We make compact drives and sell them to builders of packaging and assembly machines. We need a matching AC servo motor, flange-mounted, with its own position feedback and two short leads.

1. Output: 600 W, 1.9 N m continuous at 3,000 rpm, 5.7 N m for 3 s, and light running to 4,500 rpm. Slow moves must be even.
2. Supply: our three-phase drive, 200 V class, gives 3.1 A continuous and 10 A peak. Protection and stopping stay in the drive; no holding brake is needed.
3. Machine interface: 80 mm square flange, pilot 70 h7 and 3 mm high, four M5 screws on a 90 mm circle. Shaft 19 h6, 35 mm long, with a 6 mm key and an M5 end thread.
4. Shaft loads: 392 N sideways at the middle of the shaft end and 147 N along it, together, for 10,000 hours at 3,000 rpm.
5. Room: 140 mm behind the mounting face, including any bend in the leads, as a wall stands there. The body stays within the 80 mm square, except on the lead side, where it may rise 60 mm above the shaft's axis. Leads may run above that.
6. Mass: 2.6 kg at most.
7. Feedback: 2,500 lines a turn, sent serially, from 5 V at up to 150 mA. The motor must start without hunting for its magnetic position.
8. Leads: at least 150 mm long, ending in our harness plugs (4.14 mm pitch, 2 x 2 ways for power and earth, 2 x 3 for feedback). Fitters lift motors by the leads, so a pull or twist mustn't reach an electrical joint. A damaged lead must be replaceable.
9. Surroundings: up to 40 °C, oil mist and washing down. IP65, apart from the shaft opening and the plugs.
10. Volume and price: 30,000 a year, in the middle of the market. A motor that fails inside a customer's machine costs us far more than the motor, so we'd rather pay for reliability than trim the last part.

## Design

**What the ratings ask for**

The output is 1.9 N m x 314 rad/s = 597 W. The shaft load is the harder mechanical case. It acts 17.5 mm in front of the mounting face. With bearing centres 12 and 93.5 mm behind that face, the front bearing carries 392 x 111 / 81.5 = 534 N and the rear one 142 N.

A smaller, faster motor with a 3:1 reducer could give the torque. At 4,500 rpm on the output it would turn at 13,500 rpm, which is 900 Hz with eight poles against 300 Hz for direct drive. It would also add backlash. I drive the shaft directly.

**Fitting a motor and an encoder into 140 mm**

The order from the front is flange, stator, rear bracket, encoder. The body ends at 125 mm. A lead leaving straight backward would need about 30 mm more for its bend and would hit the wall. Both leads therefore leave on top, heading forward: power from an outlet on the housing, feedback from a sloping turret on the encoder cover.

The frame could be one deep casting with the flange in it. Over 88 mm, even 1° of draft takes 1.5 mm from each side, and the wall at the flats is only 2.3 mm. I use an extruded 6063-T6 housing between two A380 die castings. The extrusion carries its screw ports at M4 core size, so the four in use only need tapping. The castings need draft, ribs in place of thick walls, and turned spigots and bearing seats.

**Winding from outside, with one unbroken bore**

The air gap is 0.5 mm, so the 41 mm bore has to be true. Twelve separate tooth segments wind easily, but their joints add up in the bore. A one-piece core with slots open inward keeps the bore true, but a needle has to wind through the slot mouths. I split the core the other way: a toothed star, joined at the bore by bridges about 0.45 mm thick, inside a yoke ring. Finished coils slide on from outside and the warmed yoke closes over them. The bridges leak some flux, which I accept. One die cuts star and yoke from one strip of 0.35 mm M270-35A, 120 sheets of each for a 42 mm stack.

Each coil has 50 turns of 0.63 mm wire on a PBT-GF30 bobbin, four coils in series per phase. I estimate 1.9 N m at 3.1 A, 5.7 N m at 9.6 A, and 180 V from the cold winding at 4,500 rpm. That bounds the turns: 60 would make 216 V, above the supply, and 45 would need 10.7 A at peak, above the drive's limit.

Copper loss is 3 x 3.1² x 1.3 ohm = 37 W cold, and about 49 W hot. A 3 s peak puts 3 x 9.6² x 1.3 x 3 = 1,080 J into 198 g of copper, a rise of about 14 K from cold. Filled epoxy fills the slots and carries the heat to the iron.

The yoke is 0.1 mm tight in the housing. At 90 °C aluminium outgrows steel by 11e-6 x 75 x 70 = 0.058 mm, so about 0.04 mm remains, and about 0.01 mm with the bore at the top of H7. A 2 mm dowel in a yoke notch also fixes the stator's angle.

**Even turning and magnets that stay on**

Eight poles and twelve teeth cog 24 times a turn, every 15°. Two sintered rotor cores carry a row of magnets each and stand 7.5° apart, so their main cogging torques oppose. At 4,500 rpm a 6.7 g magnet pulls outward with 0.0067 x 0.018 x 471² = 27 N. It is bonded between ribs, and a 0.2 mm aramid band goes round the whole rotor.

**Shaft and bearings**

The 19 mm shaft end passes through the front bearing, so 20 mm is the smallest standard bore: a sealed 6004. A shoulder and a circlip hold each of its rings, so it takes thrust both ways. A sealed 6002 slides in the rear bracket under a wave washer of 89 N, which takes up heat growth.

The worst thrust is a forward pull, 147 + 89 = 236 N. The equivalent load is 0.56 x 534 + 1.7 x 236 = 700 N. With a 9.4 kN rating, life is (9,400 / 700)³ = 2,420 million turns, or about 13,000 hours at 3,000 rpm. A rearward push above 89 N overcomes the washer and shifts the shaft by the bearing's own play.

The shaft is C45. At the front circlip groove, 392 N x 23.5 mm on a 19 mm section gives 14 MPa before the notch effect. Even four times that, 56 MPa, is well below the 250 MPa or so that C45 bears in rotating bending. The seal needs a hardened, ground track, which isn't specified in the model yet.

**Reading 2,500 lines**

One line is 8.6 minutes of arc. At the 14.5 mm track radius, a disc 0.02 mm off centre is wrong by 4.7 minutes. A plain sliding hub could be that far out, so a 1:10 taper centres the hub and one screw draws it home. The hub is 430 stainless, which grows nearly as the glass does. Extra tracks give the magnetic position at switch-on. A key and dowels set them close to the poles, and the remaining angle is stored in the encoder. The base is PPS-GF40, moulded with the lamp's socket and the board's pegs.

**Leads that can be pulled and changed**

Behind each rubber bush a ring is crimped on the jacket to a hexagon and sits in a moulded pocket. It takes pull, push and twist. Both leads are finished on the bench and end inside in latching plugs. The outlet's front wall is slotted from below, so it comes down over the finished power lead. The feedback lead's small plug passes through the turret. Earth has its own lug and screw on the housing. Anodising insulates, so that seat, the housing's end faces and its threads stay bare.

**Keeping water out**

A 1 mm O-ring seals each spigot. Flat nitrile gaskets under cover and outlet are squeezed from 1 to 0.8 mm, where moulded lands meet the metal. Thread-locker seals the outlet's screws, whose holes run through the housing wall.

**Order of assembly and service**

Coils go on the star, then yoke, phase barriers and connection board. The stator is potted and tested before the warmed housing goes over it. The rotor is built into the flange and guided in on a fixture. Rear bracket, power lead, outlet, encoder and cover follow.

To change the power lead, take off the outlet. To change the feedback lead, take off the cover. Replacing bearings means removing the encoder and setting its angle again.

Bearings, seal, O-rings, circlips, keys, dowels, magnets and connectors are bought.

**Check against the brief**

1. Output: 1.9 and 5.7 N m, and 4,500 rpm, are estimates; to be tested, as is evenness at low speed.
2. Supply: 3.1 A continuous and 9.6 A peak by estimate; to be tested. The peak has only 4% in hand, and the continuous current nothing. If torque falls short, the coils need more turns of thinner wire: 52 would take 9.2 A at peak and make 187 V.
3. Interface: met, with an 80 mm flange, pilot 70 h7 x 3 mm, four 6 mm holes for M5 screws on a 90 mm circle, and a 19 h6 x 35 mm shaft with 6 mm key and M5 end thread. The coves leave room for bare M5 cap screws or small-series washers, not normal ones.
4. Shaft loads: met for bearing fatigue, at about 13,000 hours against 10,000, and for the shaft's strength. Grease life when hot is to be tested.
5. Room: met, at 125 of 140 mm long, 80 mm square and 53.8 of 60 mm above the axis at the outlet.
6. Mass: estimated at 2.3 kg; to be weighed.
7. Feedback: met for 2,500 lines and start-up tracks, which are on the disc. Serial output and supply, planned at about 0.1 A against 150 mA, aren't shown: the board's read head, memory and driver have still to be chosen and drawn. Accuracy is to be tested.
8. Leads: missed at the outer plugs. A pull or twist on an outer plug itself still reaches its crimps, and could pull the earth core loose. Before release, each outer plug must be clamped to its lead's jacket, and the grip tested with a motor hanging from the plug and twisted both ways: the cores must stay slack. Still to be worked out are a hold on the bought plug that leaves its latch free, a hold on the jacket against pull and twist, and room between them for slack cores. The feedback lead's full jacket stops inside its sleeve and would have to run on to the clamp. The model lacks these clamps. Length is met, at about 200 mm against 150, and both leads can be replaced. The plugs match the harness, at 4.14 mm pitch with 2 x 2 and 2 x 3 ways. Pull and twist strength at the motor's end are to be tested.
9. Surroundings: IP65 and winding temperature at 40 °C are to be tested. Nitrile seals suit the oil mist; an oil-resistant cable jacket has still to be specified. The hot stator fit is the point to watch.
10. Price: not costed; that has to be done before release. The processes suit 30,000 a year.

design.py (build123d, millimetres) builds the pieces and their assembly, and ends with product, the parts list, where each made piece names the folder of its shop programs. Its other words: bodies: what moves as one, the first standing still; joins: how the copies of a body hold; joints: a tree, each at 0 in the pose drawn; cables: drawn only; order: each copy with the way it comes from, and how far; show: about six seconds of the product at work; stands: false if it is held, hung or bolted down; mounted: what a wall, door or bench holds; in_place: wound, tied or threaded where it sits; carries: the load of its use; yearly: how many are made in a year; spec: the ratings, loads, sizes and flows of such a product; drives: what moves each axis; tools: tool points with their payload; tolerances: datums, sizes and fits that matter, by piece. Part 1 of 2:

FILE: design.py
"""Brushless AC servo motor, 80 mm frame: 600 W, 1.9 N m at 3000 rpm, 2500-line serial encoder.

Round pieces have the motor's axis as z, rising toward the rear, and y up.
Most sizes that end in _at are measured along that axis from the mounting face.
"""

from functools import cache
from math import cos, radians, sin, tan

from build123d import *


# Mounting face: 80 mm servo flange, pilot 70 h7, four M5 on a 90 circle; the coves take ISO 4762 heads, bare or on ISO 7092 washers
frame, flange_t, flange_step, flange_corner = 80, 8, 2, 5
pilot_d, pilot_h = 70, 3
mount_circle, mount_d, mount_chamfer = 90, 6, 0.3
lead_in = 0.5

# Body outline: four flats, eight screw lobes, four coves that clear the mounting screws
body_half, lobe_half, lobe_r, cove_r = 39.8, 26.5, 4, 7
flute_first, flute_pitch, flute_count, flute_r, flute_depth = 16.5, 1.3, 4, 0.5, 0.3
tie_spot = (35, 22)
cover_spot = tie_spot[::-1]
notch_w, flange_notch, cover_notch = 8.5, 5, 5.5
m3_clear, m4_clear = 3.4, 4.5

# Along the axis
housing_at, housing_l = flange_t + flange_step, 88
bracket_at, bracket_t = housing_at + housing_l, 4.6
encoder_at = bracket_at + bracket_t
gasket_t, gasket_seated, land_d, land_play = 1, 0.8, 5.6, 0.2  # lands round the screws limit the squeeze
cover_at, cover_l = encoder_at + gasket_seated, 21.6

# Die castings
outer_draft, inner_draft, cast_fillet, rib_fillet = 1.5, 3, 1.5, 0.8
spigot_h, spigot_wall, spigot_play, rib_t = 3.5, 3, 0.05, 2.5
cord_d, cord_seated, cord_groove_w, cord_groove_at = 1, 0.8, 1.3, 1.2  # an O-ring on each spigot
flange_floor, flange_hub_d, flange_ribs, flange_rib_top = 0.5, 49, 8, 9
flange_lobe_core, flange_lobe_floor = 3.8, 3
bracket_floor, bracket_hub_d, bracket_ribs, bracket_rib_h, bracket_bore = 1, 39, 6, 2, 20

# Bearings (bore, outside, width), seal and circlips (groove diameter, groove width, thickness)
front_bearing, front_bearing_at = (20, 42, 12), 6  # 6004
rear_bearing, rear_bearing_at = (15, 32, 9), 89  # 6002
bearing_grip = 0.005  # k5
front_k5, rear_k5 = (0.002, 0.011), (0.001, 0.009)  # ISO 286, over the bearings' bores
washer_room, washer_d, washer_bore, washer_t = 2, 31.6, 25, 0.4
seal_d, seal_w, seal_at, seal_fit = 30, 5, -2.5, 0.2  # DIN 3760
seal_stop_d, seal_stop_end, relief_d = 28.6, 3.5, 38
bore_clip, shaft_clip = (44.5, 1.85, 1.75), (19, 1.3, 1.2)  # DIN 472 and DIN 471
bore_clip_margin, shaft_clip_margin = 3.8, 1.5  # the standards' edge margins
flange_hub_end = front_bearing_at + front_bearing[2] + bore_clip[1] + bore_clip_margin + lead_in
dowel_d, dowel_l, dowel_play = 2, 6, 0.05  # ISO 2338: one clocks the stator, one the encoder's hub
stator_pin_hole, stator_pin_band = 1.99, (-0.006, 0.004)  # reamed 2 P7, so that the dowel stays tight in the hot housing

# Stator: a toothed star inside a yoke ring, 12 coils
teeth, sheets, sheet_t = 12, 120, 0.35  # the die stacks to height, within one sheet
stack_at, stack_l = 31, sheets * sheet_t
stator_d, stator_bore, shrink_fit = 75, 41, 0.1  # half of the fit is left with the housing at 90 C
yoke_band = (0, 0.09)  # a new die cuts the yoke at size, a worn one larger; never smaller, or the hot housing lets go
tooth_w, shoe_r, bridge_t, bridge_angle, yoke_r, tooth_key = 6, 22.1, 0.5, 8, 33, 1
die_gap = 0.02  # the die's cutting clearance, by which teeth and interlocks are tight
lock_d, lock_h, tooth_lock_r, yoke_lock_r = 1.5, 0.2, 28, 35.8  # interlocks
half_pitch = 180 / teeth
first_tooth = 90 + half_pitch  # a slot lies under the outlet, between the last coil and the first
stack_mid = stack_at + stack_l / 2
stator_pin_x, stator_pin_tip, stator_pin_at = 9.7, 35.3, stack_at + stack_l - 0.7  # behind the last tooth
bobbin_wall, bobbin_play, bobbin_draft, bobbin_end, bobbin_corner = 0.8, 0.1, 0.6, 2, 1.6
stack_play, cheek_t, cheek_lead = 1.2, 1, (0.3, 1.5)
bobbin_in, bobbin_out = shoe_r + bobbin_play, yoke_r - bobbin_play
barrel_w, barrel_l = tooth_w + 4 * bobbin_play + 2 * bobbin_wall, stack_l + 2 * bobbin_end
inner_cheek_l, outer_cheek_l, rest_w, rest_top = 51, 52, 2, 28.5
post_w, post_t, post_h = 8.4, 3, 4
pin_r, pin_y, pin_d, pin_l, pin_depth = 33.6, 2.5, 1.2, 9, 3
wire_d, coil_gap = 0.63, 0.3
creepage = 2.5  # from the winding round the cheek to the yoke, for 250 V
barrier_size, barrier_t = (13, 52), 0.25
ring_d, ring_bore, board_t, ring_hole = 71, 42, 1.6, 1.5
ring_at = stack_mid + rest_top
potting_d, potting_at, potting_end, potting_draft, hub_gap = 72, 23.5, 84.5, 1, 1
phase_tracks = {"U": 29.6, "V": 25.9, "W": 22.2}  # radius of each phase's links

# Stator socket and its plug: Micro-Fit+, 2 x 2 ways parallel to the board
way_pitch, way_hole, way_back, socket_peg_d, socket_peg_back = 3, 1, 8.9, 3, 4.6
stator_socket_size, stator_plug_size, stator_nose, latch_w = (9.65, 9.9, 7.4), (6.85, 7.3, 8.3), 6.6, 3.2
way_pin, way_pin_sink, way_tail, way_contact_d, way_contact_l, way_crimp_l = 0.64, 1.5, 0.8, 2.2, 11, 3

# Rotor: two rows of eight magnets, the second turned by half a cogging pitch
poles, rows, skew = 8, 2, 7.5
air_gap, band_t, magnet_t, glue_line = 0.5, 0.2, 3.5, 0.05
rotor_d = stator_bore - 2 * air_gap
core_d, core_bore, core_l, core_fit = rotor_d - 2 * (band_t + magnet_t), 22, stack_l / rows, 0.035
core_rib_w, core_rib_h, core_mark_d = 1.6, 1, 2
core_key_w, core_key_l, core_key_depth, core_keyway_w, core_keyway_depth = 4, 40, 2.5, 4.1, 1.8  # DIN 6885

# Shaft: 19 h6, with a DIN 6885 keyway and an M5 end hole
shaft_d, shaft_out = 19, 35
end_thread, end_thread_l, end_hole_l, centre_lip = 5, 10, 14, 0.2
key_w, key_l, key_depth, key_at = 6, 22, 3.5, -21
key_grip = 0.03  # P9
collar_d, neck_d, stub_thread_l, stub_hole_l = 25, 19, 6.5, 8.2
stub_d, stub_taper, stub_at = 9, 1 / 10, rear_bearing_at + rear_bearing[2] + 1

# Encoder
disc_d, disc_bore, disc_t, disc_up, track_r = 33.2, 13, 1, 7, 14.5
hub_d, hub_collar_d, hub_collar_t, hub_at, hub_l, hub_depth = 12, 18, 1.5, 101.5, 14, 12
hub_draw, hub_neck_d, hub_slot_l, hub_slot_r, hub_pin_at, hub_pin_tip = 0.5, 14, 2.6, 6, 102.6, 5.2
stub_end = hub_at + hub_depth - hub_draw
base_d, base_wall, base_h, base_spigot, base_play = 43, 1.5, 10, 2, 0.15
column_r, column_d, column_angle = 23.5, 6.6, 30
peg_r, peg_d, peg_boss_d, peg_angles = 21.5, 2, 3.6, (210, 330)
lamp_d, lamp_h, lamp_lens, lamp_leg, lamp_pitch, lamp_leg_r = 4.7, 3, 1, 0.45, 2.54, 19  # TO-46
lamp_flange_d, lamp_flange_t, lamp_tab, lamp_socket_d, lamp_socket_h = 5.6, 0.4, 1, 5.9, 2.5  # TO-46 flanges are 5.31 to 5.84
lamp_ledge, leg_groove, leg_groove_depth = 0.45, (5.3, 3.6), 0.7  # the bare legs pass clear under the can's metal flange
encoder_board_d, encoder_board_bore, encoder_board_flat = 55, 14, 26
board_trim = 0.3  # how far the board shifts each way, to set the read head on the tracks
socket_y, socket_size, socket_pitch = 23, (9.5, 4.05, 4.25), 1.25  # JST GH, 5 ways
encoder_board_at = encoder_at + base_h

# Encoder cover, its cable turret and the plate on the turret's slope
cover_wall, cover_draft, cover_edge = 2.3, 1, 1
cover_boss_d, notch_boss_d, lobe_core_d, head_sink_d, head_sink = 10, 12.2, 5, 6, 2.6
turret_w, turret_front, turret_rear, slope = 28, 46.2, 45.5, 28
plate_l, plate_t, plate_screws = 12.5, 2, 19
pad_size, pad_h, pad_spot = (6, 2.2), 0.2, (47.3, 9.8)
passage_size, passage_l, slide_draft = (8.6, 6.6), 11, 0.7  # the board's plug passes
tapping_hole, tapping_depth = 1.8, 5.5
lead_low = 0.7  # the lead lies below the plate's middle, to suit the mould's upright slide
bay_w, bay_pitch, bay_floor, bay_at = 6.6, 8.5, 14, 43
cheek_core, cheek_core_at, cheek_core_floor = 4.8, 39.5, 10.4
seat_pocket, seat_pocket_spot = (4.6, 2.4), (9.6, 3.5)  # under the plate
guard_bore, guard_wall, guard_h = 15, 1.4, 7  # keeps the cores off the turning hub

# Power outlet: its origin lies on the line of its screws, x along the motor, z up
outlet_at, outlet_front, outlet_rear, outlet_bevel = 82, -13, 20.5, 10
outlet_w, outlet_top_w, outlet_knee, outlet_h, outlet_wall = 32, 28, 5.6, 13.2, 2
outlet_screws, outlet_notch_w, outlet_seat, outlet_cable_up = 24, 6.6, outlet_knee, 5.8
outlet_boss_w, outlet_web, seal_wall_at, cradle_wall, slot_draft = 9.6, 2.2, 14.9, 1.4, 2
gasket_web = 3.2
window_size, window_r, window_at = (8.4, 13.4), 2.5, 86.8  # in the housing, for the stator's plug
earth_x, earth_at, earth_turn = 9, 91, 25

# Leads; the plugs are Mini-Universal MATE-N-LOK, 4.14 pitch
cable_d, core_wire_d, signal_wire_d = 6.5, 1.8, 1
bush_d, bush_hole, bush_l, bush_collar_t, bush_seated = 7.9, 7.6, 4.2, 1.5, 1.25
bush_collar, bush_collar_r, outlet_collar = 12, 3, 10.2
crimp_af, crimp_l, crimp_play = 8.6, 2.5, 0.2  # a hexagon, wider than the bush's hole
ring_floor = bush_seated + crimp_l + crimp_play / 2
sleeve_d, sleeve_l, tail_d = 7.5, 16.5, 4
plug_pitch, plug_rim, plug_body_l, plug_l, silo_w, contact_sink = 4.14, 1.5, 14, 23.7, 3.7, 4
plug_grip, plug_grip_l = 0.8, 1.5

# Labels
label_t = 0.1
caution_size, caution_at = (32, 13), 52
rating_size, rating_at = (18.5, 25), 113

ON_FLOOR = (Align.CENTER, Align.CENTER, Align.MIN)
HANGING = (Align.CENTER, Align.CENTER, Align.MAX)


def lean(height, angle):
    return height * tan(radians(angle))


def polar(r, angle):
    return r * cos(radians(angle)), r * sin(radians(angle))


def four(spot):
    x, y = spot
    return [(x, y), (-y, x), (-x, -y), (y, -x)]


column_spots = [polar(column_r, column_angle + 120 * k) for k in range(3)]
peg_spots = [polar(peg_r, angle) for angle in peg_angles]
tooth_angles = [first_tooth + 2 * half_pitch * k for k in range(teeth)]
tooth_locks = [polar(tooth_lock_r, 2 * half_pitch * k) for k in range(teeth)]
yoke_locks = [polar(yoke_lock_r, 2 * half_pitch * k) for k in range(0, teeth, 2)]
# The stator socket's mouth lies at the resin's rim; its ways are (side, row), and their pins lie behind the mouth
stator_ways = {"U": (1, 0), "V": (-1, 0), "W": (-1, 1), "spare": (1, 1)}
way_spots = {name: (side * way_pitch / 2, potting_d / 2 - way_back - row * way_pitch) for name, (side, row) in stator_ways.items()}
socket_peg_spot = (0, potting_d / 2 - socket_peg_back)
# The turret's seat, in the cover: y runs up the slope, z out along the cable
turret_seat = Plane((0, turret_front, 0), (-1, 0, 0), (0, cos(radians(slope)), -sin(radians(slope)))).offset(-plate_t)
turret_seat = turret_seat.shift_origin(turret_seat.origin + turret_seat.y_dir * plate_l / 2)
lead_seat = turret_seat.shift_origin(turret_seat.origin - turret_seat.y_dir * lead_low)
plate_screw_spots = [(side * plate_screws / 2, 0) for side in (1, -1)]


def body_outline(inset=0):
    with BuildSketch() as outline:
        Rectangle(2 * (body_half - inset), 2 * (lobe_half - inset))
        Rectangle(2 * (lobe_half - inset), 2 * (body_half - inset))
        corners = outline.vertices().sort_by_distance((0, 0, 0))
        fillet(corners[4:], lobe_r - inset)
        fillet(outline.vertices().sort_by_distance((0, 0, 0))[:4], cove_r + inset)
    return outline.sketch


def screw_notches(spot, width):
    """Four U notches, each open toward the nearest flat."""
    with BuildSketch() as notches:
        for x, y in four(spot):
            way = Vector(x, 0) if abs(x) > abs(y) else Vector(0, y)
            SlotCenterPoint(Vector(x, y) + way.normalized() * 6, (x, y), width)
    return notches.sketch


def corner_notches(width):
    """The four lobes that the tie screws' heads take, cut away to both sides."""
    with BuildSketch() as notches:
        with Locations(*four((tie_spot[0] + width / 2, tie_spot[1] + width / 2))):
            RectangleRounded(2 * width, 2 * width, width / 2)
    return notches.sketch


def section(*points):
    """Half section of a round piece, from (radius, z) points."""
    with BuildSketch(Plane.XZ) as half:
        Polygon(*points, align=None)
    return half.sketch


def trough(r_in, r_out, rim_out, floor, top):
    """Half section of the drafted ring pocket between a casting's hub and its spigot."""
    with BuildSketch(Plane.XZ) as half:
        Polygon((r_in, top), (r_in + lean(abs(top - floor), inner_draft), floor),
                (r_out - lean(abs(rim_out - floor), inner_draft), floor), (r_out, rim_out), (r_out, top), align=None)
        fillet(half.vertices().filter_by_position(Axis.Y, floor, floor), cast_fillet)
    return half.sketch


# ---- Frame ----

front_register = stator_d - 1


def cord_groove(register, face, way):
    """Half section of the O-ring's groove in a spigot that stands on face."""
    floor, near, far = register / 2 - cord_seated, face + way * cord_groove_at, face + way * (cord_groove_at + cord_groove_w)
    return section((floor, near), (register / 2, near), (register / 2, far), (floor, far))


def o_ring(register):
    with BuildPart() as ring:
        Torus((register - cord_d) / 2, cord_d / 2)
    return ring.part


def flange_casting(stock=0):
    """Before its bores and holes are cut; stock lies on the faces that are turned."""
    spigot_r, spigot_end = (front_register - spigot_play) / 2 + stock, housing_at + spigot_h
    rim_r, pilot_r, pilot_end = front_register / 2 - spigot_wall, pilot_d / 2 + stock, -pilot_h - stock
    with BuildPart() as casting:
        with BuildSketch(Plane.XY.offset(flange_t)):
            RectangleRounded(frame, frame, flange_corner)
        extrude(amount=-flange_t - stock, taper=outer_draft)
        extrude(Plane.XY.offset(flange_t) * body_outline(body_half - frame / 2), flange_step + stock)
        # Pilot, spigot and hub
        revolve(section((0, pilot_end), (pilot_r - lead_in, pilot_end), (pilot_r, pilot_end + lead_in), (pilot_r + stock / 3, 0), (0, 0)), Axis.Z)
        revolve(section((0, housing_at), (spigot_r + stock / 3, housing_at), (spigot_r, spigot_end - lead_in), (spigot_r - lead_in, spigot_end),
                        (rim_r - 2, spigot_end), (rim_r - 2, flange_hub_end), (0, flange_hub_end)), Axis.Z)
        revolve(trough(flange_hub_d / 2, rim_r, spigot_end, flange_floor, flange_hub_end), Axis.Z, mode=Mode.SUBTRACT)
        with BuildSketch(Plane.XY.offset(flange_floor - 0.5)):
            with PolarLocations((flange_hub_d / 2 + rim_r) / 2, flange_ribs):
                Rectangle(rim_r - flange_hub_d / 2 + 3, rib_t + 1)
        extrude(amount=flange_rib_top - flange_floor + 0.5, taper=inner_draft)
        fillet(casting.edges(Select.NEW), rib_fillet)
        # Notches for the tie screws' heads; the other four lobes are cored from the joint face
        extrude(Plane.XY.offset(-stock) * screw_notches(tie_spot, notch_w + 2 * lean(stock, inner_draft)), flange_notch + stock, dir=(0, 0, 1),
                taper=inner_draft, mode=Mode.SUBTRACT)
        with Locations((0, 0, flange_lobe_floor)), Locations(*four(cover_spot)):
            Cone(flange_lobe_core / 2, flange_lobe_core / 2 + lean(housing_at, inner_draft), housing_at, align=ON_FLOOR, mode=Mode.SUBTRACT)
    return casting.part


def make_front_flange():
    seat_r, groove_r = front_bearing[1] / 2, bore_clip[0] / 2
    groove_at = front_bearing_at + front_bearing[2]
    with BuildPart() as flange:
        add(flange_casting())
        # Seal seat, bearing seat and circlip groove
        revolve(section((0, -pilot_h), (seal_d / 2 + lead_in, -pilot_h), (seal_d / 2, lead_in - pilot_h), (seal_d / 2, seal_at + seal_w),
                        (seal_stop_d / 2, seal_at + seal_w), (seal_stop_d / 2, seal_stop_end), (relief_d / 2, seal_stop_end),
                        (relief_d / 2, front_bearing_at), (seat_r, front_bearing_at), (seat_r, groove_at), (groove_r, groove_at),
                        (groove_r, groove_at + bore_clip[1]), (seat_r, groove_at + bore_clip[1]), (seat_r, flange_hub_end - lead_in),
                        (seat_r + lead_in, flange_hub_end), (0, flange_hub_end)), Axis.Z, mode=Mode.SUBTRACT)
        revolve(cord_groove(front_register, housing_at, 1), Axis.Z, mode=Mode.SUBTRACT)
        with PolarLocations(mount_circle / 2, 4, 45):
            Cylinder(mount_d / 2, housing_at, align=ON_FLOOR, mode=Mode.SUBTRACT)
            Cone(mount_d / 2 + mount_chamfer, mount_d / 2, mount_chamfer, align=ON_FLOOR, mode=Mode.SUBTRACT)
        with Locations(*four(tie_spot)):
            Cylinder(m4_clear / 2, housing_at, align=ON_FLOOR, mode=Mode.SUBTRACT)
    return flange.part


port_d, port_thread_l = 3.3, 10  # extruded at the core size of M4


def housing_profile():
    with BuildSketch() as profile:
        add(body_outline())
        flutes = [(side * (body_half + flute_r - flute_depth), up * (flute_first + k * flute_pitch))
                  for side in (1, -1) for up in (1, -1) for k in range(flute_count)]
        with Locations(*flutes):
            Circle(flute_r, mode=Mode.SUBTRACT)
        with Locations(*four(tie_spot), *four(cover_spot)):
            Circle(port_d / 2, mode=Mode.SUBTRACT)
    return profile.sketch


def make_housing():
    shoulder = stack_at - housing_at
    with BuildPart() as housing:
        extrude(housing_profile(), housing_l, dir=(0, 0, 1))
        revolve(section((0, 0), (front_register / 2 + lead_in, 0), (front_register / 2, lead_in), (front_register / 2, shoulder),
                        (stator_d / 2, shoulder), (stator_d / 2, housing_l - lead_in), (stator_d / 2 + lead_in, housing_l),
                        (0, housing_l)), Axis.Z, mode=Mode.SUBTRACT)
        with Locations((0, 0, 0), (0, 0, housing_l - port_thread_l)), Locations(*four(tie_spot)):
            Cylinder(2, port_thread_l, align=ON_FLOOR, mode=Mode.SUBTRACT)
        # Under the outlet: the window for the stator's plug, two M3 holes, M4 for the earth screw, and the hole of the stator's pin
        with BuildSketch(Plane.XZ.offset(-body_half)):
            with Locations((0, window_at - housing_at)):
                RectangleRounded(*window_size, window_r)
            with Locations((0, outlet_at - housing_at)), GridLocations(outlet_screws, 0, 2, 1):
                Circle(1.5)
            with Locations((earth_x, earth_at - housing_at)):
                Circle(2)
            with Locations((stator_pin_x, stator_pin_at - housing_at)):
                Circle(stator_pin_hole / 2)
        extrude(amount=8, mode=Mode.SUBTRACT)
    return housing.part


bracket_hub_end = rear_bearing_at - bracket_at - lead_in
bracket_seat_end = rear_bearing_at - bracket_at + rear_bearing[2] + washer_room


def bracket_casting(stock=0):
    """Before its bores and holes are cut; stock lies on the faces that are turned."""
    spigot_r, rim_r = (stator_d - spigot_play) / 2 + stock, stator_d / 2 - spigot_wall
    with BuildPart() as casting:
        loft([Plane.XY.offset(z) * body_outline(lean(z, outer_draft)) for z in (-stock, bracket_t + stock)], ruled=True)
        revolve(section((0, 0), (spigot_r + stock / 3, 0), (spigot_r, lead_in - spigot_h), (spigot_r - lead_in, -spigot_h), (rim_r - 2, -spigot_h),
                        (rim_r - 2, bracket_hub_end), (0, bracket_hub_end)), Axis.Z)
        revolve(trough(bracket_hub_d / 2, rim_r, -spigot_h, bracket_floor, bracket_hub_end), Axis.Z, mode=Mode.SUBTRACT)
        # Ribs, with bosses for the encoder's screws
        with BuildSketch(Plane.XY.offset(bracket_floor + 0.5)):
            with PolarLocations((bracket_hub_d / 2 + rim_r) / 2, bracket_ribs, column_angle):
                Rectangle(rim_r - bracket_hub_d / 2 + 3, rib_t + 0.4)
        extrude(amount=-bracket_rib_h - 0.5, taper=inner_draft)
        fillet(casting.edges(Select.NEW), rib_fillet)
        with BuildSketch(Plane.XY.offset(bracket_floor + 0.5)):
            with Locations(*column_spots):
                Circle(column_d / 2 + 0.7)
        extrude(amount=-bracket_rib_h - 1, taper=inner_draft)
    return casting.part


def make_rear_bracket():
    seat_r = rear_bearing[1] / 2
    with BuildPart() as bracket:
        add(bracket_casting())
        # Bearing seat, and the bore that centres the encoder
        revolve(section((0, bracket_hub_end), (seat_r + lead_in, bracket_hub_end), (seat_r, bracket_hub_end + lead_in), (seat_r, bracket_seat_end),
                        (bracket_bore / 2, bracket_seat_end), (bracket_bore / 2, bracket_t - lead_in), (bracket_bore / 2 + lead_in, bracket_t),
                        (0, bracket_t)), Axis.Z, mode=Mode.SUBTRACT)
        revolve(cord_groove(stator_d, 0, -1), Axis.Z, mode=Mode.SUBTRACT)
        with BuildSketch(Plane.XY.offset(bracket_t)):
            with Locations(*four(tie_spot)):
                Circle(m4_clear / 2)
            with Locations(*four(cover_spot), *column_spots):
                Circle(1.5)
        extrude(amount=-bracket_t - spigot_h, mode=Mode.SUBTRACT)
    return bracket.part


# ---- Stator ----

def round_the_teeth(points):
    """Points on the first tooth, repeated on each."""
    return [(q.X, q.Y) for k in range(teeth) for q in (Vector(p).rotate(Axis.Z, 2 * half_pitch * k) for p in points)]


def both_sides(points):
    """Points on a tooth's -y side, followed by their mirror images."""
    return [*points, *[(x, -y) for x, y in reversed(points)]]


def tooth_tip(grip=0):
    """Its flanks lie at 45 degrees, so that the yoke frees them as it warms, and centres them as it cools."""
    return [(yoke_r + grip, -tooth_w / 2), (yoke_r + tooth_key + grip, tooth_key - tooth_w / 2)]


tooth_foot = [polar(stator_bore / 2 + bridge_t, bridge_angle / 2 - half_pitch), (shoe_r, -tooth_w / 2)]
yoke_corner = (yoke_r, lean(yoke_r, half_pitch))


def slot_outline():
    """The slot after the first tooth."""
    side = [Vector(x, -y) for x, y in (*tooth_foot, tooth_tip()[0])]
    next_side = [Vector(p.X, -p.Y).rotate(Axis.Z, 2 * half_pitch) for p in reversed(side)]
    return [(p.X, p.Y) for p in (*side, Vector(yoke_corner), *next_side)]


def yoke_notch():
    """It runs past the housing's pin, which clocks the stator."""
    half, floor = dowel_d / 2 + dowel_play, stator_pin_tip - 2 * dowel_play
    corners = [(stator_pin_x - half, floor), (stator_pin_x + half, floor), (stator_pin_x + half, stator_d / 2), (stator_pin_x - half, stator_d / 2)]
    return [(p.X, p.Y) for p in (Vector(corner).rotate(Axis.Z, -first_tooth) for corner in corners)]


def lamination(outline, locks):
    """Each interlock is a peg above and a pit below; the die presses each sheet's pegs into the next."""
    with BuildPart() as sheet:
        extrude(outline, sheet_t, dir=(0, 0, 1))
        with Locations(*locks):
            Cylinder(lock_d / 2, lock_h, align=ON_FLOOR, mode=Mode.SUBTRACT)
            with Locations((0, 0, sheet_t)):
                Cylinder((lock_d + die_gap) / 2, lock_h, align=ON_FLOOR)
    return sheet.part


def make_tooth_lamination():
    with BuildSketch() as star:
        Polygon(*round_the_teeth(both_sides(tooth_foot + tooth_tip(die_gap))), align=None)
        Circle(stator_bore / 2, mode=Mode.SUBTRACT)
    return lamination(star.sketch, tooth_locks)


def make_yoke_lamination():
    with BuildSketch() as ring:
        Circle((stator_d + shrink_fit) / 2)
        Polygon(*round_the_teeth([*both_sides(tooth_tip()), yoke_corner]), align=None, mode=Mode.SUBTRACT)
        Polygon(*yoke_notch(), align=None, mode=Mode.SUBTRACT)
    return lamination(ring.sketch, yoke_locks)


def room_at(r):
    """Half the width that a coil may fill at that radius."""
    return lean(r, half_pitch) - coil_gap


coil_in, coil_out, post_top = bobbin_in + cheek_t, bobbin_out - cheek_t, outer_cheek_l / 2
cheek_end = -post_top - cheek_lead[1]


def bobbin_window():
    """At its narrow end it is 1 mm longer than the stack: room for the interlocks and for one sheet more."""
    with BuildPart() as window:
        with BuildSketch(Plane.YZ.offset(bobbin_in - 0.5)):
            Rectangle(tooth_w + 4 * bobbin_play, stack_l + stack_play)
        extrude(amount=bobbin_out - bobbin_in + 1, taper=0.5)
    return window.part


@cache
def make_bobbin():
    """It lies along x, as on the first tooth, with its pins toward +z."""
    with BuildPart() as bobbin:
        with BuildSketch(Plane.YZ.offset(bobbin_in + cheek_t / 2)):
            RectangleRounded(barrel_w, barrel_l, bobbin_corner)
        extrude(amount=bobbin_out - bobbin_in - cheek_t)
        # The outer cheek stands before the stack, and its bevel leads the yoke onto the teeth
        with BuildSketch(Plane.XZ):
            Polygon((coil_out, cheek_end), (bobbin_out - cheek_lead[0], cheek_end), (bobbin_out, -post_top), (bobbin_out, post_top), (coil_out, post_top), align=None)
        extrude(amount=room_at(coil_out), both=True, taper=bobbin_draft)
        # The inner cheek, the post for the pins and the rest for the board, all drafted from the middle plane
        for x, width, low, high, half in ((bobbin_in, cheek_t, -inner_cheek_l / 2, inner_cheek_l / 2, room_at(bobbin_in)),
                                          (coil_out, post_t, post_top - post_h, post_top, post_w / 2),
                                          (coil_out, 2 * cheek_t, post_top - 1, rest_top, rest_w / 2)):
            with BuildSketch(Plane.XZ):
                with Locations((x, low)):
                    Rectangle(width, high - low, align=Align.MIN)
            extrude(amount=half, both=True, taper=bobbin_draft)
        add(bobbin_window(), mode=Mode.SUBTRACT)
        with Locations((pin_r, pin_y, post_top), (pin_r, -pin_y, post_top)):
            Cylinder(pin_d / 2, pin_depth, align=HANGING, mode=Mode.SUBTRACT)
    return bobbin.part


def coil_body():
    """The layers grow with the slot; the last ones step back from the outer cheek's edge, for the creepage."""
    margin = creepage - cheek_t - bobbin_play
    with BuildPart() as body:
        for x, half in ((coil_in, room_at(bobbin_in)), (coil_out - margin, room_at(coil_out - margin)), (coil_out, room_at(coil_out) - margin)):
            build = half - barrel_w / 2
            with BuildSketch(Plane.YZ.offset(x)):
                RectangleRounded(2 * half, barrel_l + 2 * build, bobbin_corner + build)
        loft(ruled=True)
    return body.part


@cache
def make_coil():
    tail_up = post_top + wire_d / 2 + 0.05
    with BuildPart() as coil:
        add(coil_body())
        with BuildSketch(Plane.YZ):
            RectangleRounded(barrel_w, barrel_l, bobbin_corner)
        extrude(amount=yoke_r, mode=Mode.SUBTRACT)
        with Locations((pin_r, pin_y, tail_up), (pin_r, -pin_y, tail_up)):
            Box(pin_r - coil_out + 1.2, wire_d - 0.1, wire_d - 0.1, align=(Align.MAX, Align.CENTER, Align.CENTER))
            Cylinder(pin_d / 2 + wire_d, wire_d)
            Cylinder(pin_d / 2, wire_d, mode=Mode.SUBTRACT)
    return coil.part


def make_terminal_pin():
    with BuildPart() as pin:
        Cylinder(pin_d / 2, pin_l, align=ON_FLOOR)
        chamfer(pin.edges().filter_by(GeomType.CIRCLE), 0.3)
    return pin.part


def make_phase_barrier():
    """Polyester film between two coils, from the bridge to the yoke."""
    return film(barrier_size, barrier_t)


# From the first tooth's middle to the barrier after it, which stands on the slot's bridge
slot_floor = polar(stator_bore / 2 + bridge_t, bridge_angle / 2)[0]
barrier_place = Rot(0, 0, half_pitch) * Pos(slot_floor + barrier_size[0] / 2, barrier_t / 2, 0) * Rot(90, 0, 0)


def pin_spot(tooth, side):
    return Vector(pin_r, side * pin_y).rotate(Axis.Z, tooth_angles[tooth])


def make_connection_board():
    with BuildPart() as board:
        with BuildSketch():
            Circle(ring_d / 2)
            pins = [pin_spot(k, side) for k in range(teeth) for side in (1, -1)]
            for spots, d in (([(0, 0)], ring_bore), (pins, ring_hole), (way_spots.values(), way_hole), ([socket_peg_spot], socket_peg_d)):
                with Locations(*spots):
                    Circle(d / 2, mode=Mode.SUBTRACT)
        extrude(amount=board_t)
    return board.part


def stator_socket_block():
    """Its mouth lies at the origin and faces +y; it stands on the board by a peg."""
    with BuildPart() as block:
        Box(*stator_socket_size, align=(Align.CENTER, Align.MAX, Align.MIN))
        with Locations((0, -socket_peg_back, 0)):
            Cylinder(socket_peg_d / 2 - 0.05, board_t + way_tail, align=HANGING)
    return block.part


def way_up(row):
    """The height of a row of ways over the board."""
    return stator_socket_size[2] / 2 + (row - 0.5) * way_pitch


def socket_pin(row):
    """Square wire, bent down into the board behind the socket's mouth."""
    back = way_back + row * way_pitch
    with BuildPart() as pin:
        with Locations((0, -back, way_up(row))):
            Box(way_pin, way_pin, way_up(row) + board_t + way_tail, align=HANGING)
            with Locations((0, -way_pin / 2, 0)):
                Box(way_pin, back - way_pin_sink, way_pin, align=(Align.CENTER, Align.MIN, Align.CENTER))
    return pin.part


def socket_pins(row):
    return [Pos(side * way_pitch / 2, 0, 0) * socket_pin(row) for side in (1, -1)]


def make_stator_socket():
    height = stator_socket_size[2]
    with BuildPart() as socket:
        add(stator_socket_block())
        with Locations((0, 0, height / 2)):
            Box(stator_nose + 0.1, stator_nose, stator_nose + 0.1, align=(Align.CENTER, Align.MAX, Align.CENTER), mode=Mode.SUBTRACT)
        add([*socket_pins(0), *socket_pins(1)], mode=Mode.SUBTRACT)
        # The ramp for the plug's latch, whose side keys the plug
        with BuildSketch(Plane.YZ):
            Polygon((-0.5, height), (-2.5, height + 1.2), (-2.5, height), align=None)
        extrude(amount=latch_w / 4, both=True)
    return socket.part


def make_stator_plug():
    """Its nose points to -y from the origin; the latch lies on its +z side."""
    length, top = stator_plug_size[1], stator_plug_size[2] / 2
    with BuildPart() as plug:
        Box(*stator_plug_size, align=(Align.CENTER, Align.MIN, Align.CENTER))
        Box(stator_nose, stator_nose, stator_nose, align=(Align.CENTER, Align.MAX, Align.CENTER))
        with BuildSketch(Plane.YZ):
            with Locations((0, top)):
                Polygon((3.5, 0), (3.5, 1.2), (length, 1.8), (length, 2.6), (3, 2), (-3, 2), (-3, 0.9), (2, 0.9), (2, 0), align=None)
        extrude(amount=latch_w / 2, both=True)
        with BuildSketch(Plane.XZ.offset(-length)):
            with GridLocations(way_pitch, way_pitch, 2, 2):
                Circle(way_contact_d / 2)
        extrude(amount=length + stator_nose, mode=Mode.SUBTRACT)
    return plug.part


def make_crimp_contact():
    """It grips the socket's pin at z = 0, and is crimped on the core at its other end."""
    with BuildPart() as contact:
        Cylinder(way_contact_d / 2, way_contact_l, align=ON_FLOOR)
        Box(way_pin - 0.02, way_pin - 0.02, stator_nose - way_pin_sink, align=ON_FLOOR, mode=Mode.SUBTRACT)
        with Locations((0, 0, way_contact_l)):
            Cylinder(core_wire_d / 2, way_crimp_l, align=HANGING, mode=Mode.SUBTRACT)
    return contact.part


def potting_section():
    """The room of the potting mould. Cup and cap close on the yoke's rim, and draw off it; a straight mandrel fills the bore."""
    bore, rim, end = stator_bore / 2, potting_d / 2, stack_l / 2
    low, top, recess = potting_at - stack_mid, potting_end - stack_mid, flange_hub_end + hub_gap - stack_mid
    nose, recess_r = rim - lean(-end - low, potting_draft), flange_hub_d / 2 + hub_gap
    return section((bore, recess), (recess_r, recess), (recess_r + recess - low, low), (nose - 1, low), (nose, low + 1), (rim, -end),
                   (rim, end), (rim - lean(top - end, potting_draft), top), (bore, top))


def make_potting():
    """Resin, cast under vacuum before the stator goes into the housing. It fills the slots, and covers coils, pins and board."""
    with BuildPart() as potting:
        revolve(potting_section(), Axis.Z)
        with BuildSketch() as iron:
            Circle(stator_d / 2)
            with PolarLocations(0, teeth):
                Polygon(*slot_outline(), align=None, mode=Mode.SUBTRACT)
        extrude(iron.sketch, stack_l / 2, both=True, mode=Mode.SUBTRACT)
        with Locations((0, 0, stack_l / 2)), Locations(*yoke_locks):
            Cylinder(lock_d / 2 + glue_line, lock_h, align=ON_FLOOR, mode=Mode.SUBTRACT)
        with PolarLocations(0, teeth):
            add(wound_bobbin_room(), mode=Mode.SUBTRACT)
            add(barrier_place * make_phase_barrier(), mode=Mode.SUBTRACT)
        with Locations((0, 0, rest_top)):
            add(tube(ring_d, ring_bore, board_t), mode=Mode.SUBTRACT)
        with Locations(Rot(0, 0, -first_tooth) * Pos(0, potting_d / 2, rest_top + board_t)):
            add([stator_socket_block(), *socket_pins(0), *socket_pins(1)], mode=Mode.SUBTRACT)
    return potting.part


def wound_bobbin_room():
    with BuildPart() as room:
        add(coil_body())
        with Locations((shoe_r, 0, 0)):
            Box(coil_in - shoe_r, 2 * room_at(bobbin_in), inner_cheek_l, align=(Align.MIN, Align.CENTER, Align.CENTER))
        with Locations((coil_out, 0, cheek_end)):
            Box(yoke_r - coil_out, 2 * room_at(coil_out), post_top - cheek_end, align=(Align.MIN, Align.CENTER, Align.MIN))
        with Locations((coil_out - 1.2, 0, post_top - post_h)):
            Box(post_t + 1.25, post_w, rest_top - post_top + post_h, align=(Align.MIN, Align.CENTER, Align.MIN))
        with Locations((pin_r, pin_y, post_top), (pin_r, -pin_y, post_top)):
            Cylinder(pin_d / 2, pin_l - pin_depth, align=ON_FLOOR)
    return room.part


# ---- Rotor ----

def stub_r(z):
    """The taper that centres the encoder's hub."""
    return (stub_d - stub_taper * (z - stub_at)) / 2


def shaft_profile():
    """(radius, z) from the output end to the encoder's end; each seat begins with a lead-in. The seal's track lies 0.5 under the bearing's seat."""
    front_r, rear_r, core_r = (front_bearing[0] + bearing_grip) / 2, (rear_bearing[0] + bearing_grip) / 2, (core_bore + core_fit) / 2
    groove_at, collar_at, core_end = front_bearing_at - shaft_clip[1], front_bearing_at + front_bearing[2], stack_at + stack_l
    return [(shaft_d / 2 - lead_in, -shaft_out), (shaft_d / 2, lead_in - shaft_out), (shaft_d / 2, seal_at + seal_w), (front_r, groove_at - shaft_clip_margin),
            (front_r, groove_at), (shaft_clip[0] / 2, groove_at), (shaft_clip[0] / 2, front_bearing_at), (front_r, front_bearing_at),
            (front_r, collar_at), (collar_d / 2, collar_at), (collar_d / 2, stack_at), (core_r, stack_at), (core_r, core_end),
            (neck_d / 2, core_end + 3), (neck_d / 2, rear_bearing_at), (rear_r, rear_bearing_at), (rear_r, stub_at - lead_in),
            (rear_r - lead_in, stub_at), (stub_d / 2, stub_at), (stub_r(stub_end - lead_in), stub_end - lead_in), (stub_r(stub_end) - lead_in, stub_end)]


def tapped_hole(d, pitch, thread_l, hole_l, mouth, way):
    """Half section of a blind tapped hole, with a 60 degree centre at its mouth and the drill's point at its end."""
    core_r = (d - pitch) / 2
    steps = [(0, 0), (d / 2 + centre_lip, 0), (d / 2, lean(centre_lip, 60)), (d / 2, thread_l), (core_r, thread_l), (core_r, hole_l), (0, hole_l + lean(core_r, 20))]
    return section(*[(r, mouth + way * depth) for r, depth in steps])


# Both keyways and the hub's pin lie on the +x side: (width, length, floor, middle)
keyways = [(key_w - key_grip, key_l, shaft_d / 2 - key_depth, key_at), (core_key_w - key_grip, core_key_l, core_bore / 2 - core_key_depth, stack_mid)]


def make_shaft():
    with BuildPart() as shaft:
        revolve(section((0, -shaft_out), *shaft_profile(), (0, stub_end)), Axis.Z)
        revolve(tapped_hole(end_thread, 0.8, end_thread_l, end_hole_l, -shaft_out, 1), Axis.Z, mode=Mode.SUBTRACT)
        revolve(tapped_hole(3, 0.5, stub_thread_l, stub_hole_l, stub_end, -1), Axis.Z, mode=Mode.SUBTRACT)
        for width, length, floor, middle in keyways:
            with BuildSketch(Plane.YZ.offset(floor)):
                with Locations((0, middle)):
                    SlotOverall(length, width, rotation=90)
            extrude(amount=width, mode=Mode.SUBTRACT)
        with Locations(Plane((0, 0, hub_pin_at), z_dir=(1, 0, 0))):
            Cylinder(dowel_d / 2, stub_d, mode=Mode.SUBTRACT)
    return shaft.part


def parallel_key(width, length):
    with BuildPart() as key:
        with BuildSketch(Plane.YZ):
            SlotOverall(length, width, rotation=90)
        extrude(amount=width)
    return key.part


def core_outline():
    with BuildSketch() as outline:
        Circle(core_d / 2)
        with PolarLocations(core_d / 2, poles, 180 / poles):
            RectangleRounded(2 * core_rib_h, core_rib_w, 0.4)
    return outline.sketch


def core_keyway():
    """It lies half the skew off a pole's middle, so that two cores back to back stand the whole skew apart."""
    with BuildSketch() as keyway:
        with PolarLocations(0, 1, skew / 2):
            RectangleRounded(core_bore / 2 + core_keyway_depth, core_keyway_w, 0.3, align=(Align.MIN, Align.CENTER))
    return keyway.sketch


def make_rotor_core():
    with BuildPart() as core:
        extrude(core_outline(), core_l)
        mouth = [(0, 0), (core_bore / 2 + 0.2 + lead_in, 0), (core_bore / 2 + 0.2, lead_in), (core_bore / 2, lead_in)]
        revolve(section(*mouth, *[(r, core_l - z) for r, z in reversed(mouth)]), Axis.Z, mode=Mode.SUBTRACT)
        extrude(core_keyway(), core_l, mode=Mode.SUBTRACT)
        # A dimple marks the end that faces away from the other core
        with Locations((-(core_d + core_bore) / 4, 0)):
            Cone(core_mark_d / 2, core_mark_d / 2 - lead_in, lead_in, align=ON_FLOOR, mode=Mode.SUBTRACT)
    return core.part


def make_magnet():
    with BuildPart() as magnet:
        with BuildSketch():
            Polygon((0, 0), polar(rotor_d, -180 / poles), polar(rotor_d, 180 / poles), align=None)
            Circle(rotor_d / 2 - band_t, mode=Mode.INTERSECT)
            Circle(core_d / 2 + glue_line, mode=Mode.SUBTRACT)
            with PolarLocations(core_d / 2, 2, -180 / poles, 720 / poles):
                Rectangle(4 * magnet_t, core_rib_w + 4 * glue_line, mode=Mode.SUBTRACT)
        extrude(amount=core_l - 4 * glue_line)
    return magnet.part


def tube(outside, bore, length):
    with BuildPart() as part:
        Cylinder(outside / 2, length, align=ON_FLOOR)
        Cylinder(bore / 2, length, align=ON_FLOOR, mode=Mode.SUBTRACT)
    return part.part


def make_rotor_band():
    return tube(rotor_d, rotor_d - 2 * band_t, stack_l)


# ---- Bearings, their clips and the seal ----

def ball_track(bore, outside, width):
    """Pitch radius and ball radius."""
    return (bore + outside) / 4, 0.145 * (outside - bore)


def inner_ring(bore, outside, width):
    pitch_r, ball_r = ball_track(bore, outside, width)
    with BuildPart() as ring:
        add(tube(bore + 0.32 * (outside - bore), bore, width))
        chamfer(ring.edges().filter_by(GeomType.CIRCLE).sort_by(SortBy.RADIUS)[:2], 0.4)
        with Locations((0, 0, width / 2)):
            Torus(pitch_r, ball_r + 0.02, mode=Mode.SUBTRACT)
    return ring.part


def outer_ring(bore, outside, width):
    pitch_r, ball_r = ball_track(bore, outside, width)
    lip, land = (bore + 0.34 * (outside - bore)) / 2, (bore + 0.7 * (outside - bore)) / 2
    half = [(lip, 0.3), (land, 0.3), (land + 0.3, 0), (outside / 2 - 0.5, 0), (outside / 2, 0.5)]
    with BuildPart() as ring:
        revolve(section(*half, *[(r, width - z) for r, z in reversed(half)]), Axis.Z)
        with Locations((0, 0, width / 2)):
            Torus(pitch_r, ball_r)
    return ring.part


def circlip(groove_d, back, lug_r, thickness):
    """A ring that tapers from its back to two eyes; back is negative in a bore."""
    with BuildPart() as clip:
        with BuildSketch():
            Circle(groove_d / 2)
            with Locations((0, -back / 4)):
                Circle(groove_d / 2 + 0.75 * back, mode=Mode.SUBTRACT if back < 0 else Mode.ADD)
            eyes = [(side * 3.6, lug_r) for side in (1, -1)]
            with Locations(*eyes):
                Circle(2.1)
                Circle(1, mode=Mode.SUBTRACT)
            Circle(groove_d / 2, mode=Mode.INTERSECT if back < 0 else Mode.SUBTRACT)
            Rectangle(3.4, groove_d, align=(Align.CENTER, Align.MIN), mode=Mode.SUBTRACT)
        extrude(amount=thickness)
    return clip.part


def make_wave_washer():
    """Three waves, drawn 0.1 into the bearing and the bracket."""
    rise = (washer_room - washer_t) / 2 + 0.1
    rims = [Edge.make_spline([Vector(*polar(d / 2, a), rise * cos(radians(3 * a))) for a in range(0, 360, 15)], periodic=True)
            for d in (washer_bore, washer_d)]
    with BuildPart() as washer:
        add(Solid.extrude(Face.make_surface_from_curves(*rims), (0, 0, washer_t)))
    return washer.part


def make_shaft_seal():
    """Its open side and main lip face out, against oil and water; grease lies between that lip and the second one."""
    lip, rim = shaft_d / 2, (seal_d + seal_fit) / 2
    with BuildPart() as seal:
        revolve(section((lip + 0.5, 0.6), (lip + 2, 0.6), (lip + 2, seal_w - 1.3), (rim - 1.2, seal_w - 1.3), (rim - 1.2, 0), (rim - 0.3, 0), (rim, 0.3),
                        (rim, seal_w - 0.5), (rim - 0.4, seal_w), (lip + 0.5, seal_w), (lip - 0.05, seal_w - 0.4), (lip + 0.7, seal_w - 1.2),
                        (lip + 0.7, seal_w - 2), (lip - 0.15, 1.4)), Axis.Z)
    return seal.part


def make_dowel():
    with BuildPart() as dowel:
        Cylinder(dowel_d / 2, dowel_l, align=ON_FLOOR)
        chamfer(dowel.edges().filter_by(GeomType.CIRCLE), 0.2)
    return dowel.part


# ---- Encoder ----

def make_encoder_base():
    room_r, spigot_r = base_d / 2 - base_wall, (bracket_bore - base_play) / 2
    taper = lean(base_h, 1)
    with BuildPart() as base:
        revolve(section((spigot_r - base_wall, -base_spigot), (spigot_r - 0.3, -base_spigot), (spigot_r, 0.3 - base_spigot), (spigot_r, 0),
                        (base_d / 2, 0), (base_d / 2 - taper, base_h), (room_r + taper, base_h), (room_r, base_wall),
                        (spigot_r - base_wall + 0.1, base_wall)), Axis.Z)
        fillet(base.edges().filter_by_position(Axis.Z, base_wall, base_wall).sort_by(SortBy.LENGTH)[-1], 0.5)
        with BuildSketch():
            with Locations(*column_spots):
                Circle(column_d / 2)
            with Locations(*peg_spots):
                Circle(peg_boss_d / 2)
        extrude(amount=base_h, taper=1)
        with Locations((0, 0, base_h)), Locations(*peg_spots):
            Cone(peg_d / 2 - 0.03, peg_d / 2 - 0.1, board_t + 0.4, align=ON_FLOOR)
        with Locations(*column_spots):
            Cone(m3_clear / 2 - 0.1, m3_clear / 2 + 0.05, base_h, align=ON_FLOOR, mode=Mode.SUBTRACT)
        # The lamp's socket takes its flange, and is open toward its legs and its tab
        with BuildSketch(Plane.XY.offset(base_wall)):
            with Locations((track_r, 0)):
                Circle(lamp_socket_d / 2 + 1.2)
                Circle(lamp_socket_d / 2, mode=Mode.SUBTRACT)
                with Locations((lamp_tab, 0)):
                    Rectangle(lamp_d, 2 * lamp_d, align=(Align.MIN, Align.CENTER), mode=Mode.SUBTRACT)
        extrude(amount=lamp_socket_h)
        # The flange stands on a ledge, and the legs lie in a groove below it
        with Locations((track_r, 0, base_wall)):
            Cylinder(lamp_socket_d / 2, lamp_ledge, align=ON_FLOOR)
        with BuildSketch(Plane.XY.offset(base_wall - leg_groove_depth)):
            with Locations(((track_r + lamp_leg_r) / 2, 0)):
                RectangleRounded(*leg_groove, 0.5)
        extrude(amount=leg_groove_depth + lamp_ledge, taper=-1, mode=Mode.SUBTRACT)
    return base.part


def make_lamp():
    """Metal can with flange, tab and lens; its legs are formed in a clamp, to pass under the flange and round the disc's rim."""
    drop = lamp_ledge + leg_groove_depth
    with BuildPart() as lamp:
        Cylinder(lamp_d / 2, lamp_h, align=ON_FLOOR)
        with BuildSketch():
            Circle(lamp_flange_d / 2)
            Rectangle(lamp_flange_d / 2 + lamp_tab, lamp_tab, rotation=45, align=(Align.MIN, Align.CENTER))
        extrude(amount=lamp_flange_t)
        with Locations((0, 0, lamp_h + lamp_lens - 2.2)):
            Sphere(2.2, arc_size1=0, align=ON_FLOOR)
        with Locations((0, lamp_pitch / 2, -drop), (0, -lamp_pitch / 2, -drop)):
            Box(lamp_leg, lamp_leg, drop, align=ON_FLOOR)
            Box(lamp_leg_r - track_r, lamp_leg, lamp_leg, align=(Align.MIN, Align.CENTER, Align.MIN))
            with Locations((lamp_leg_r - track_r, 0, 0)):
                Box(lamp_leg, lamp_leg, leg_groove_depth + base_h - base_wall + board_t + 1, align=ON_FLOOR)
    return lamp.part


def hub_profile():
    """(radius, z) of the outside, from the screw's end to the bore's mouth."""
    seat = encoder_at + disc_up - hub_at
    return [(hub_d / 2 - 0.3, hub_l), (hub_d / 2, hub_l - 0.3), (hub_d / 2, seat), (hub_collar_d / 2, seat),
            (hub_collar_d / 2, seat - hub_collar_t), (hub_neck_d / 2, seat - hub_collar_t), (hub_neck_d / 2, 0)]


def hub_bore():
    """(radius, z) from the mouth's lead-in to the taper's small end."""
    return [(stub_r(hub_at + 0.3) + 0.3, 0), (stub_r(hub_at + 0.3), 0.3), (stub_r(hub_at + hub_depth), hub_depth)]


def make_encoder_hub():
    """Of ferritic steel, which grows as the glass does. The screw draws it onto the taper, and its slot takes the shaft's pin and shuts it in."""
    with BuildPart() as hub:
        revolve(section(*hub_profile(), *hub_bore(), (m3_clear / 2, hub_depth), (m3_clear / 2, hub_l)), Axis.Z)
        with BuildSketch():
            SlotOverall(hub_slot_r, dowel_d + dowel_play, align=(Align.MIN, Align.CENTER))
        extrude(amount=hub_slot_l, mode=Mode.SUBTRACT)
    return hub.part


def make_code_disc():
    """It is bonded by its face alone: its bore clears the hub by 0.5 all round."""
    return tube(disc_d, disc_bore, disc_t)


lamp_hole, board_screw_hole, peg_hole = 0.9, 3 + 2 * board_trim, peg_d + 2 * board_trim
lamp_spots = [(lamp_leg_r, side * lamp_pitch / 2) for side in (1, -1)]


def make_encoder_board():
    with BuildPart() as board:
        with BuildSketch():
            Circle(encoder_board_d / 2)
            with Locations((0, encoder_board_flat)):
                Rectangle(encoder_board_d, 5, align=(Align.CENTER, Align.MIN), mode=Mode.SUBTRACT)
            for spots, d in (([(0, 0)], encoder_board_bore), (column_spots, board_screw_hole), (peg_spots, peg_hole), (lamp_spots, lamp_hole)):
                with Locations(*spots):
                    Circle(d / 2, mode=Mode.SUBTRACT)
        extrude(amount=board_t)
    return board.part


board_plug_size, board_plug_in = (7.5, 5.7, 2.8), 2.8


def make_board_socket():
    """Its mouth faces +y."""
    with BuildPart() as socket:
        Box(*socket_size, align=ON_FLOOR)
        with Locations((0, socket_size[1] / 2, socket_size[2] / 2)):
            Box(board_plug_size[0] + 0.1, board_plug_in, board_plug_size[2] + 0.1, align=(Align.CENTER, Align.MAX, Align.CENTER), mode=Mode.SUBTRACT)
    return socket.part


def make_board_plug():
    with BuildPart() as plug:
        Box(*board_plug_size, align=(Align.CENTER, Align.MIN, Align.CENTER))
        with Locations((0, board_plug_size[1], 0)):
            Box(board_plug_size[0] / 2, 2.5, board_plug_size[2] / 2 + 1.3, align=(Align.CENTER, Align.MAX, Align.MIN))
        with BuildSketch(Plane.XZ.offset(-board_plug_size[1])):
            with GridLocations(socket_pitch, 0, 5, 1):
                Circle(signal_wire_d / 2 + 0.03)
        extrude(amount=2.5, mode=Mode.SUBTRACT)
    return plug.part


# ---- Covers ----

def room_outline(inset):
    """The cover's inside, which keeps clear of the screws and their notches."""
    bosses = [(spot, cover_boss_d / 2 + inset) for spot in four(cover_spot)] + [(spot, notch_boss_d / 2 + inset) for spot in four(tie_spot)]
    with BuildSketch() as room:
        add(body_outline(cover_wall + inset))
        for spot, r in bosses:
            with Locations(spot):
                Circle(r, mode=Mode.SUBTRACT)
        fillet([v for v in room.vertices() if any(abs((Vector(v) - Vector(spot)).length - r) < 1e-4 for spot, r in bosses)], 1)
    return room.sketch

def cover_room():
    depth = cover_l - cover_wall
    with BuildPart() as room:
        loft([room_outline(0), Plane.XY.offset(depth) * room_outline(lean(depth, cover_draft))], ruled=True)
        fillet(room.edges().group_by(Axis.Z)[-1], 0.6)
        root, slant = guard_bore / 2, lean(guard_h, cover_draft)
        revolve(section((root, depth), (root + slant, depth - guard_h), (root + guard_wall - slant, depth - guard_h), (root + guard_wall, depth)),
                Axis.Z, mode=Mode.SUBTRACT)
    return room.part


def turret_core():
    """What the mould's upright slide forms under the seat. Each recess is longer than what it takes, by the lean of its walls."""
    collar_lean, ring_lean = lean(bush_seated, slope), lean(ring_floor - bush_seated, slope)
    flat = (crimp_af + crimp_play) / 2
    corner = flat / cos(radians(30))
    top, ring_seat = turret_seat.origin.Y, lead_seat.offset(-ring_floor)
    with BuildPart() as cores:
        with BuildSketch(turret_seat.offset(-bush_seated)):
            with Locations((0, -collar_lean / 2)):
                RectangleRounded(bush_collar + 2 * crimp_play, bush_collar + 2 * crimp_play + collar_lean, bush_collar_r + crimp_play)
        extrude(amount=frame, dir=(0, 1, 0))
        # The strain ring's hexagon
        with BuildSketch(ring_seat):
            side = [(corner / 2, -flat - ring_lean), (corner, -ring_lean), (corner, 0), (corner / 2, flat)]
            Polygon(*side, *[(-x, y) for x, y in reversed(side)], align=None)
        extrude(amount=frame, dir=(0, 1, 0))
        # The passage into the cover, and a pocket before each of the plate's screws
        with BuildSketch(Plane.XZ.offset(-top)):
            with Locations((0, ring_seat.origin.Z)):
                SlotOverall(*passage_size)
        extrude(amount=passage_l, taper=slide_draft)
        with BuildSketch(Plane.XZ.offset(-top)):
            with Locations((0, seat_pocket_spot[1])), GridLocations(2 * seat_pocket_spot[0], 0, 2, 1):
                RectangleRounded(*seat_pocket, 0.8)
        extrude(amount=top - body_half, taper=cover_draft)
    return cores.part


def land():
    """A collar under a screw's boss: it meets the metal when the gasket is squeezed by a fifth."""
    with BuildPart() as collar:
        Cone(land_d / 2 - 0.03, land_d / 2, gasket_seated, align=HANGING)
        Cylinder(m3_clear / 2, gasket_seated, align=HANGING, mode=Mode.SUBTRACT)
    return collar.part


def cover_moulding():
    low, high = (turret_seat.from_local_coords((0, way * plate_l / 2)) for way in (-1, 1))
    front = low.Y - lean(low.Z, slope)
    with BuildPart() as cover:
        loft([body_outline(), Plane.XY.offset(cover_l) * body_outline(lean(cover_l, cover_draft))], ruled=True)
        fillet(cover.edges().group_by(Axis.Z)[-1], cover_edge)
        with BuildPart():
            with BuildSketch(Plane.YZ):
                Polygon((body_half - 2, 0), (front, 0), (high.Y, high.Z), (turret_rear, cover_l), (body_half - 2, cover_l), align=None)
            extrude(amount=turret_w / 2, both=True)
            with BuildSketch():
                Rectangle(turret_w, 2 * frame)
            extrude(amount=cover_l, taper=cover_draft, mode=Mode.INTERSECT)
        # A low oval pad on each cheek of the turret
        with BuildSketch(Plane.YZ):
            with Locations(pad_spot):
                SlotOverall(*pad_size, rotation=90 - slope)
        extrude(amount=turret_w / 2 - lean(pad_spot[1], cover_draft) + pad_h, both=True)
        add(cover_room(), mode=Mode.SUBTRACT)
        add(turret_core(), mode=Mode.SUBTRACT)
        extrude(corner_notches(notch_w), cover_notch, dir=(0, 0, 1), taper=cover_draft, mode=Mode.SUBTRACT)
        with Locations(*four(cover_spot)):
            add(land())
            Cone(m3_clear / 2, m3_clear / 2 + 0.2, cover_l - head_sink, align=ON_FLOOR, mode=Mode.SUBTRACT)
            with Locations((0, 0, cover_l)):
                Cone(head_sink_d / 2 - 0.05, head_sink_d / 2, head_sink, align=HANGING, mode=Mode.SUBTRACT)
        # The lobes behind the notches and the turret's back are cored from the rear
        with BuildSketch(Plane.XY.offset(cover_l)):
            with Locations(*four((tie_spot[0] - 1, tie_spot[1] - 1))):
                Circle(lobe_core_d / 2)
        extrude(amount=cover_notch + cover_wall - cover_l, taper=cover_draft, mode=Mode.SUBTRACT)
        for count, width, pitch, height, low, floor in ((3, bay_w, bay_pitch, plate_l, bay_at, bay_floor),
                                                        (2, cheek_core, 2 * bay_pitch + bay_w - cheek_core - 0.4, cheek_core, cheek_core_at, cheek_core_floor)):
            with BuildSketch(Plane.XY.offset(cover_l)):
                with Locations((0, low + height / 2)), GridLocations(pitch, 0, count, 1):
                    RectangleRounded(width, height, 1)
            extrude(amount=floor - cover_l, taper=cover_draft, mode=Mode.SUBTRACT)
    return cover.part


def make_encoder_cover():
    with BuildPart() as cover:
        add(cover_moulding())
        # The plate's screws stand square to the seat, outside the bush's seal; their blind holes are drilled
        with Locations(turret_seat), Locations(*plate_screw_spots):
            Cylinder(tapping_hole / 2, tapping_depth, align=HANGING, mode=Mode.SUBTRACT)
    return cover.part


def make_cable_plate():
    with BuildPart() as plate:
        with BuildSketch():
            RectangleRounded(turret_w - 0.2, plate_l, 0.8)
        extrude(amount=plate_t, taper=2)
        with BuildSketch():
            with Locations((0, -lead_low)):
                Circle(bush_hole / 2)
            with Locations(*plate_screw_spots):
                Circle(1.2)
        extrude(amount=plate_t, mode=Mode.SUBTRACT)
    return plate.part


def outlet_body(wall=0):
    """The outlet's outside or, with a wall, its room."""
    half, top_half, top = outlet_w / 2 - wall, outlet_top_w / 2 - wall, outlet_h - wall
    front, rear = outlet_front + wall, outlet_rear - wall
    knee = outlet_knee - wall / 3
    with BuildPart() as body:
        with BuildSketch(Plane.YZ):
            side = [(half, 0), (half - lean(knee, 1), knee), (top_half, top)]
            Polygon(*side, *[(-y, z) for y, z in reversed(side)], align=None)
        extrude(amount=outlet_w, both=True)
        with BuildSketch(Plane.XZ):
            Polygon((front, 0), (rear, 0), (rear - lean(knee, 1), knee), (outlet_rear - outlet_bevel - wall / 3, top), (front + lean(top, 1), top), align=None)
        extrude(amount=outlet_w, both=True, mode=Mode.INTERSECT)
        fillet([edge for edge in body.edges() if edge.bounding_box().max.Z > outlet_knee + 1 or edge.bounding_box().size.Z > 1], 0.6)
    return body.part


def outlet_notches(width):
    with BuildSketch() as notches:
        for side in (1, -1):
            SlotCenterPoint((0, side * outlet_w / 2), (0, side * outlet_screws / 2), width)
    return notches.sketch


def arch(width):
    """Round about the power lead, and widening downward to the outlet's rim; it lies on the outlet's front face."""
    side = polar(width / 2, slot_draft)
    foot = side[0] + lean(outlet_cable_up + side[1], slot_draft)
    with BuildSketch() as shape:
        with BuildLine():
            crown = ThreePointArc(side, (0, width / 2), (-side[0], side[1]))
            Polyline(crown @ 1, (-foot, -outlet_cable_up), (foot, -outlet_cable_up), crown @ 0)
        make_face()
    return shape.sketch


outlet_mouth = Plane.YZ.shift_origin((0, 0, outlet_cable_up)).offset(outlet_front)
collar_back = outlet_wall + lean(outlet_cable_up, 1) + bush_collar_t
ring_back = collar_back + crimp_l + crimp_play


def outlet_room():
    with BuildPart() as room:
        add(outlet_body(outlet_wall))
        extrude(Plane.XY.offset(outlet_h) * outlet_notches(outlet_boss_w), outlet_h, dir=(0, 0, -1), taper=1, mode=Mode.SUBTRACT)
        # A cross wall presses the gasket before the seam of housing and bracket; a cradle stands behind the front wall
        with BuildSketch(Plane.XY.offset(outlet_h)):
            with Locations((seal_wall_at, 0)):
                Rectangle(outlet_wall + 0.3, outlet_w)
            with Locations((outlet_front, 0)):
                Rectangle(ring_back + cradle_wall + 0.3, outlet_collar + 2 * cradle_wall + 1, align=(Align.MIN, Align.CENTER))
        extrude(amount=-outlet_h, taper=1, mode=Mode.SUBTRACT)
        # Open from below: the channel for the bush's collar, the pocket that holds the strain ring by its flats, and the cores' slot
        with BuildSketch():
            with Locations((outlet_front + outlet_wall, 0)):
                Rectangle(collar_back - outlet_wall + 0.1, outlet_collar + 2 * crimp_play + 0.2, align=(Align.MIN, Align.CENTER))
                Rectangle(ring_back - outlet_wall, crimp_af + crimp_play + 2 * lean(outlet_cable_up, 1), align=(Align.MIN, Align.CENTER))
        extrude(amount=outlet_h - outlet_wall - 0.1, taper=1)
        extrude(outlet_mouth.offset(ring_back - 1) * arch(cable_d + 0.5), cradle_wall + 2, dir=(1, 0, 0))
    return room.part


def make_power_outlet():
    """It comes down over the finished lead; the slot in its front wall wedges the bush."""
    with BuildPart() as outlet:
        add(outlet_body())
        add(outlet_room(), mode=Mode.SUBTRACT)
        extrude(Plane.XY.offset(outlet_h) * outlet_notches(outlet_notch_w), outlet_h - outlet_seat, dir=(0, 0, -1), taper=1, mode=Mode.SUBTRACT)
        with GridLocations(0, outlet_screws, 1, 2):
            add(land())
            Cone(m3_clear / 2, m3_clear / 2 + 0.06, outlet_seat, align=ON_FLOOR, mode=Mode.SUBTRACT)
        extrude(outlet_mouth * arch(bush_hole), outlet_wall + 1, dir=(1, 0, 0), mode=Mode.SUBTRACT)
    return outlet.part


def bush_neck():
    return section((0, 0), (bush_d / 2, 0), (bush_d / 2, bush_l - 0.3), (bush_d / 2 - 0.3, bush_l), (0, bush_l))


def make_cable_bush():
    """The collar stands on z = 0; the neck points out along the cable."""
    with BuildPart() as bush:
        with BuildSketch():
            with Locations((0, lead_low)):
                RectangleRounded(bush_collar, bush_collar, bush_collar_r)
        extrude(amount=bush_collar_t)
        revolve(bush_neck(), Axis.Z)
        Cylinder(cable_d / 2, bush_l, align=ON_FLOOR, mode=Mode.SUBTRACT)
    return bush.part
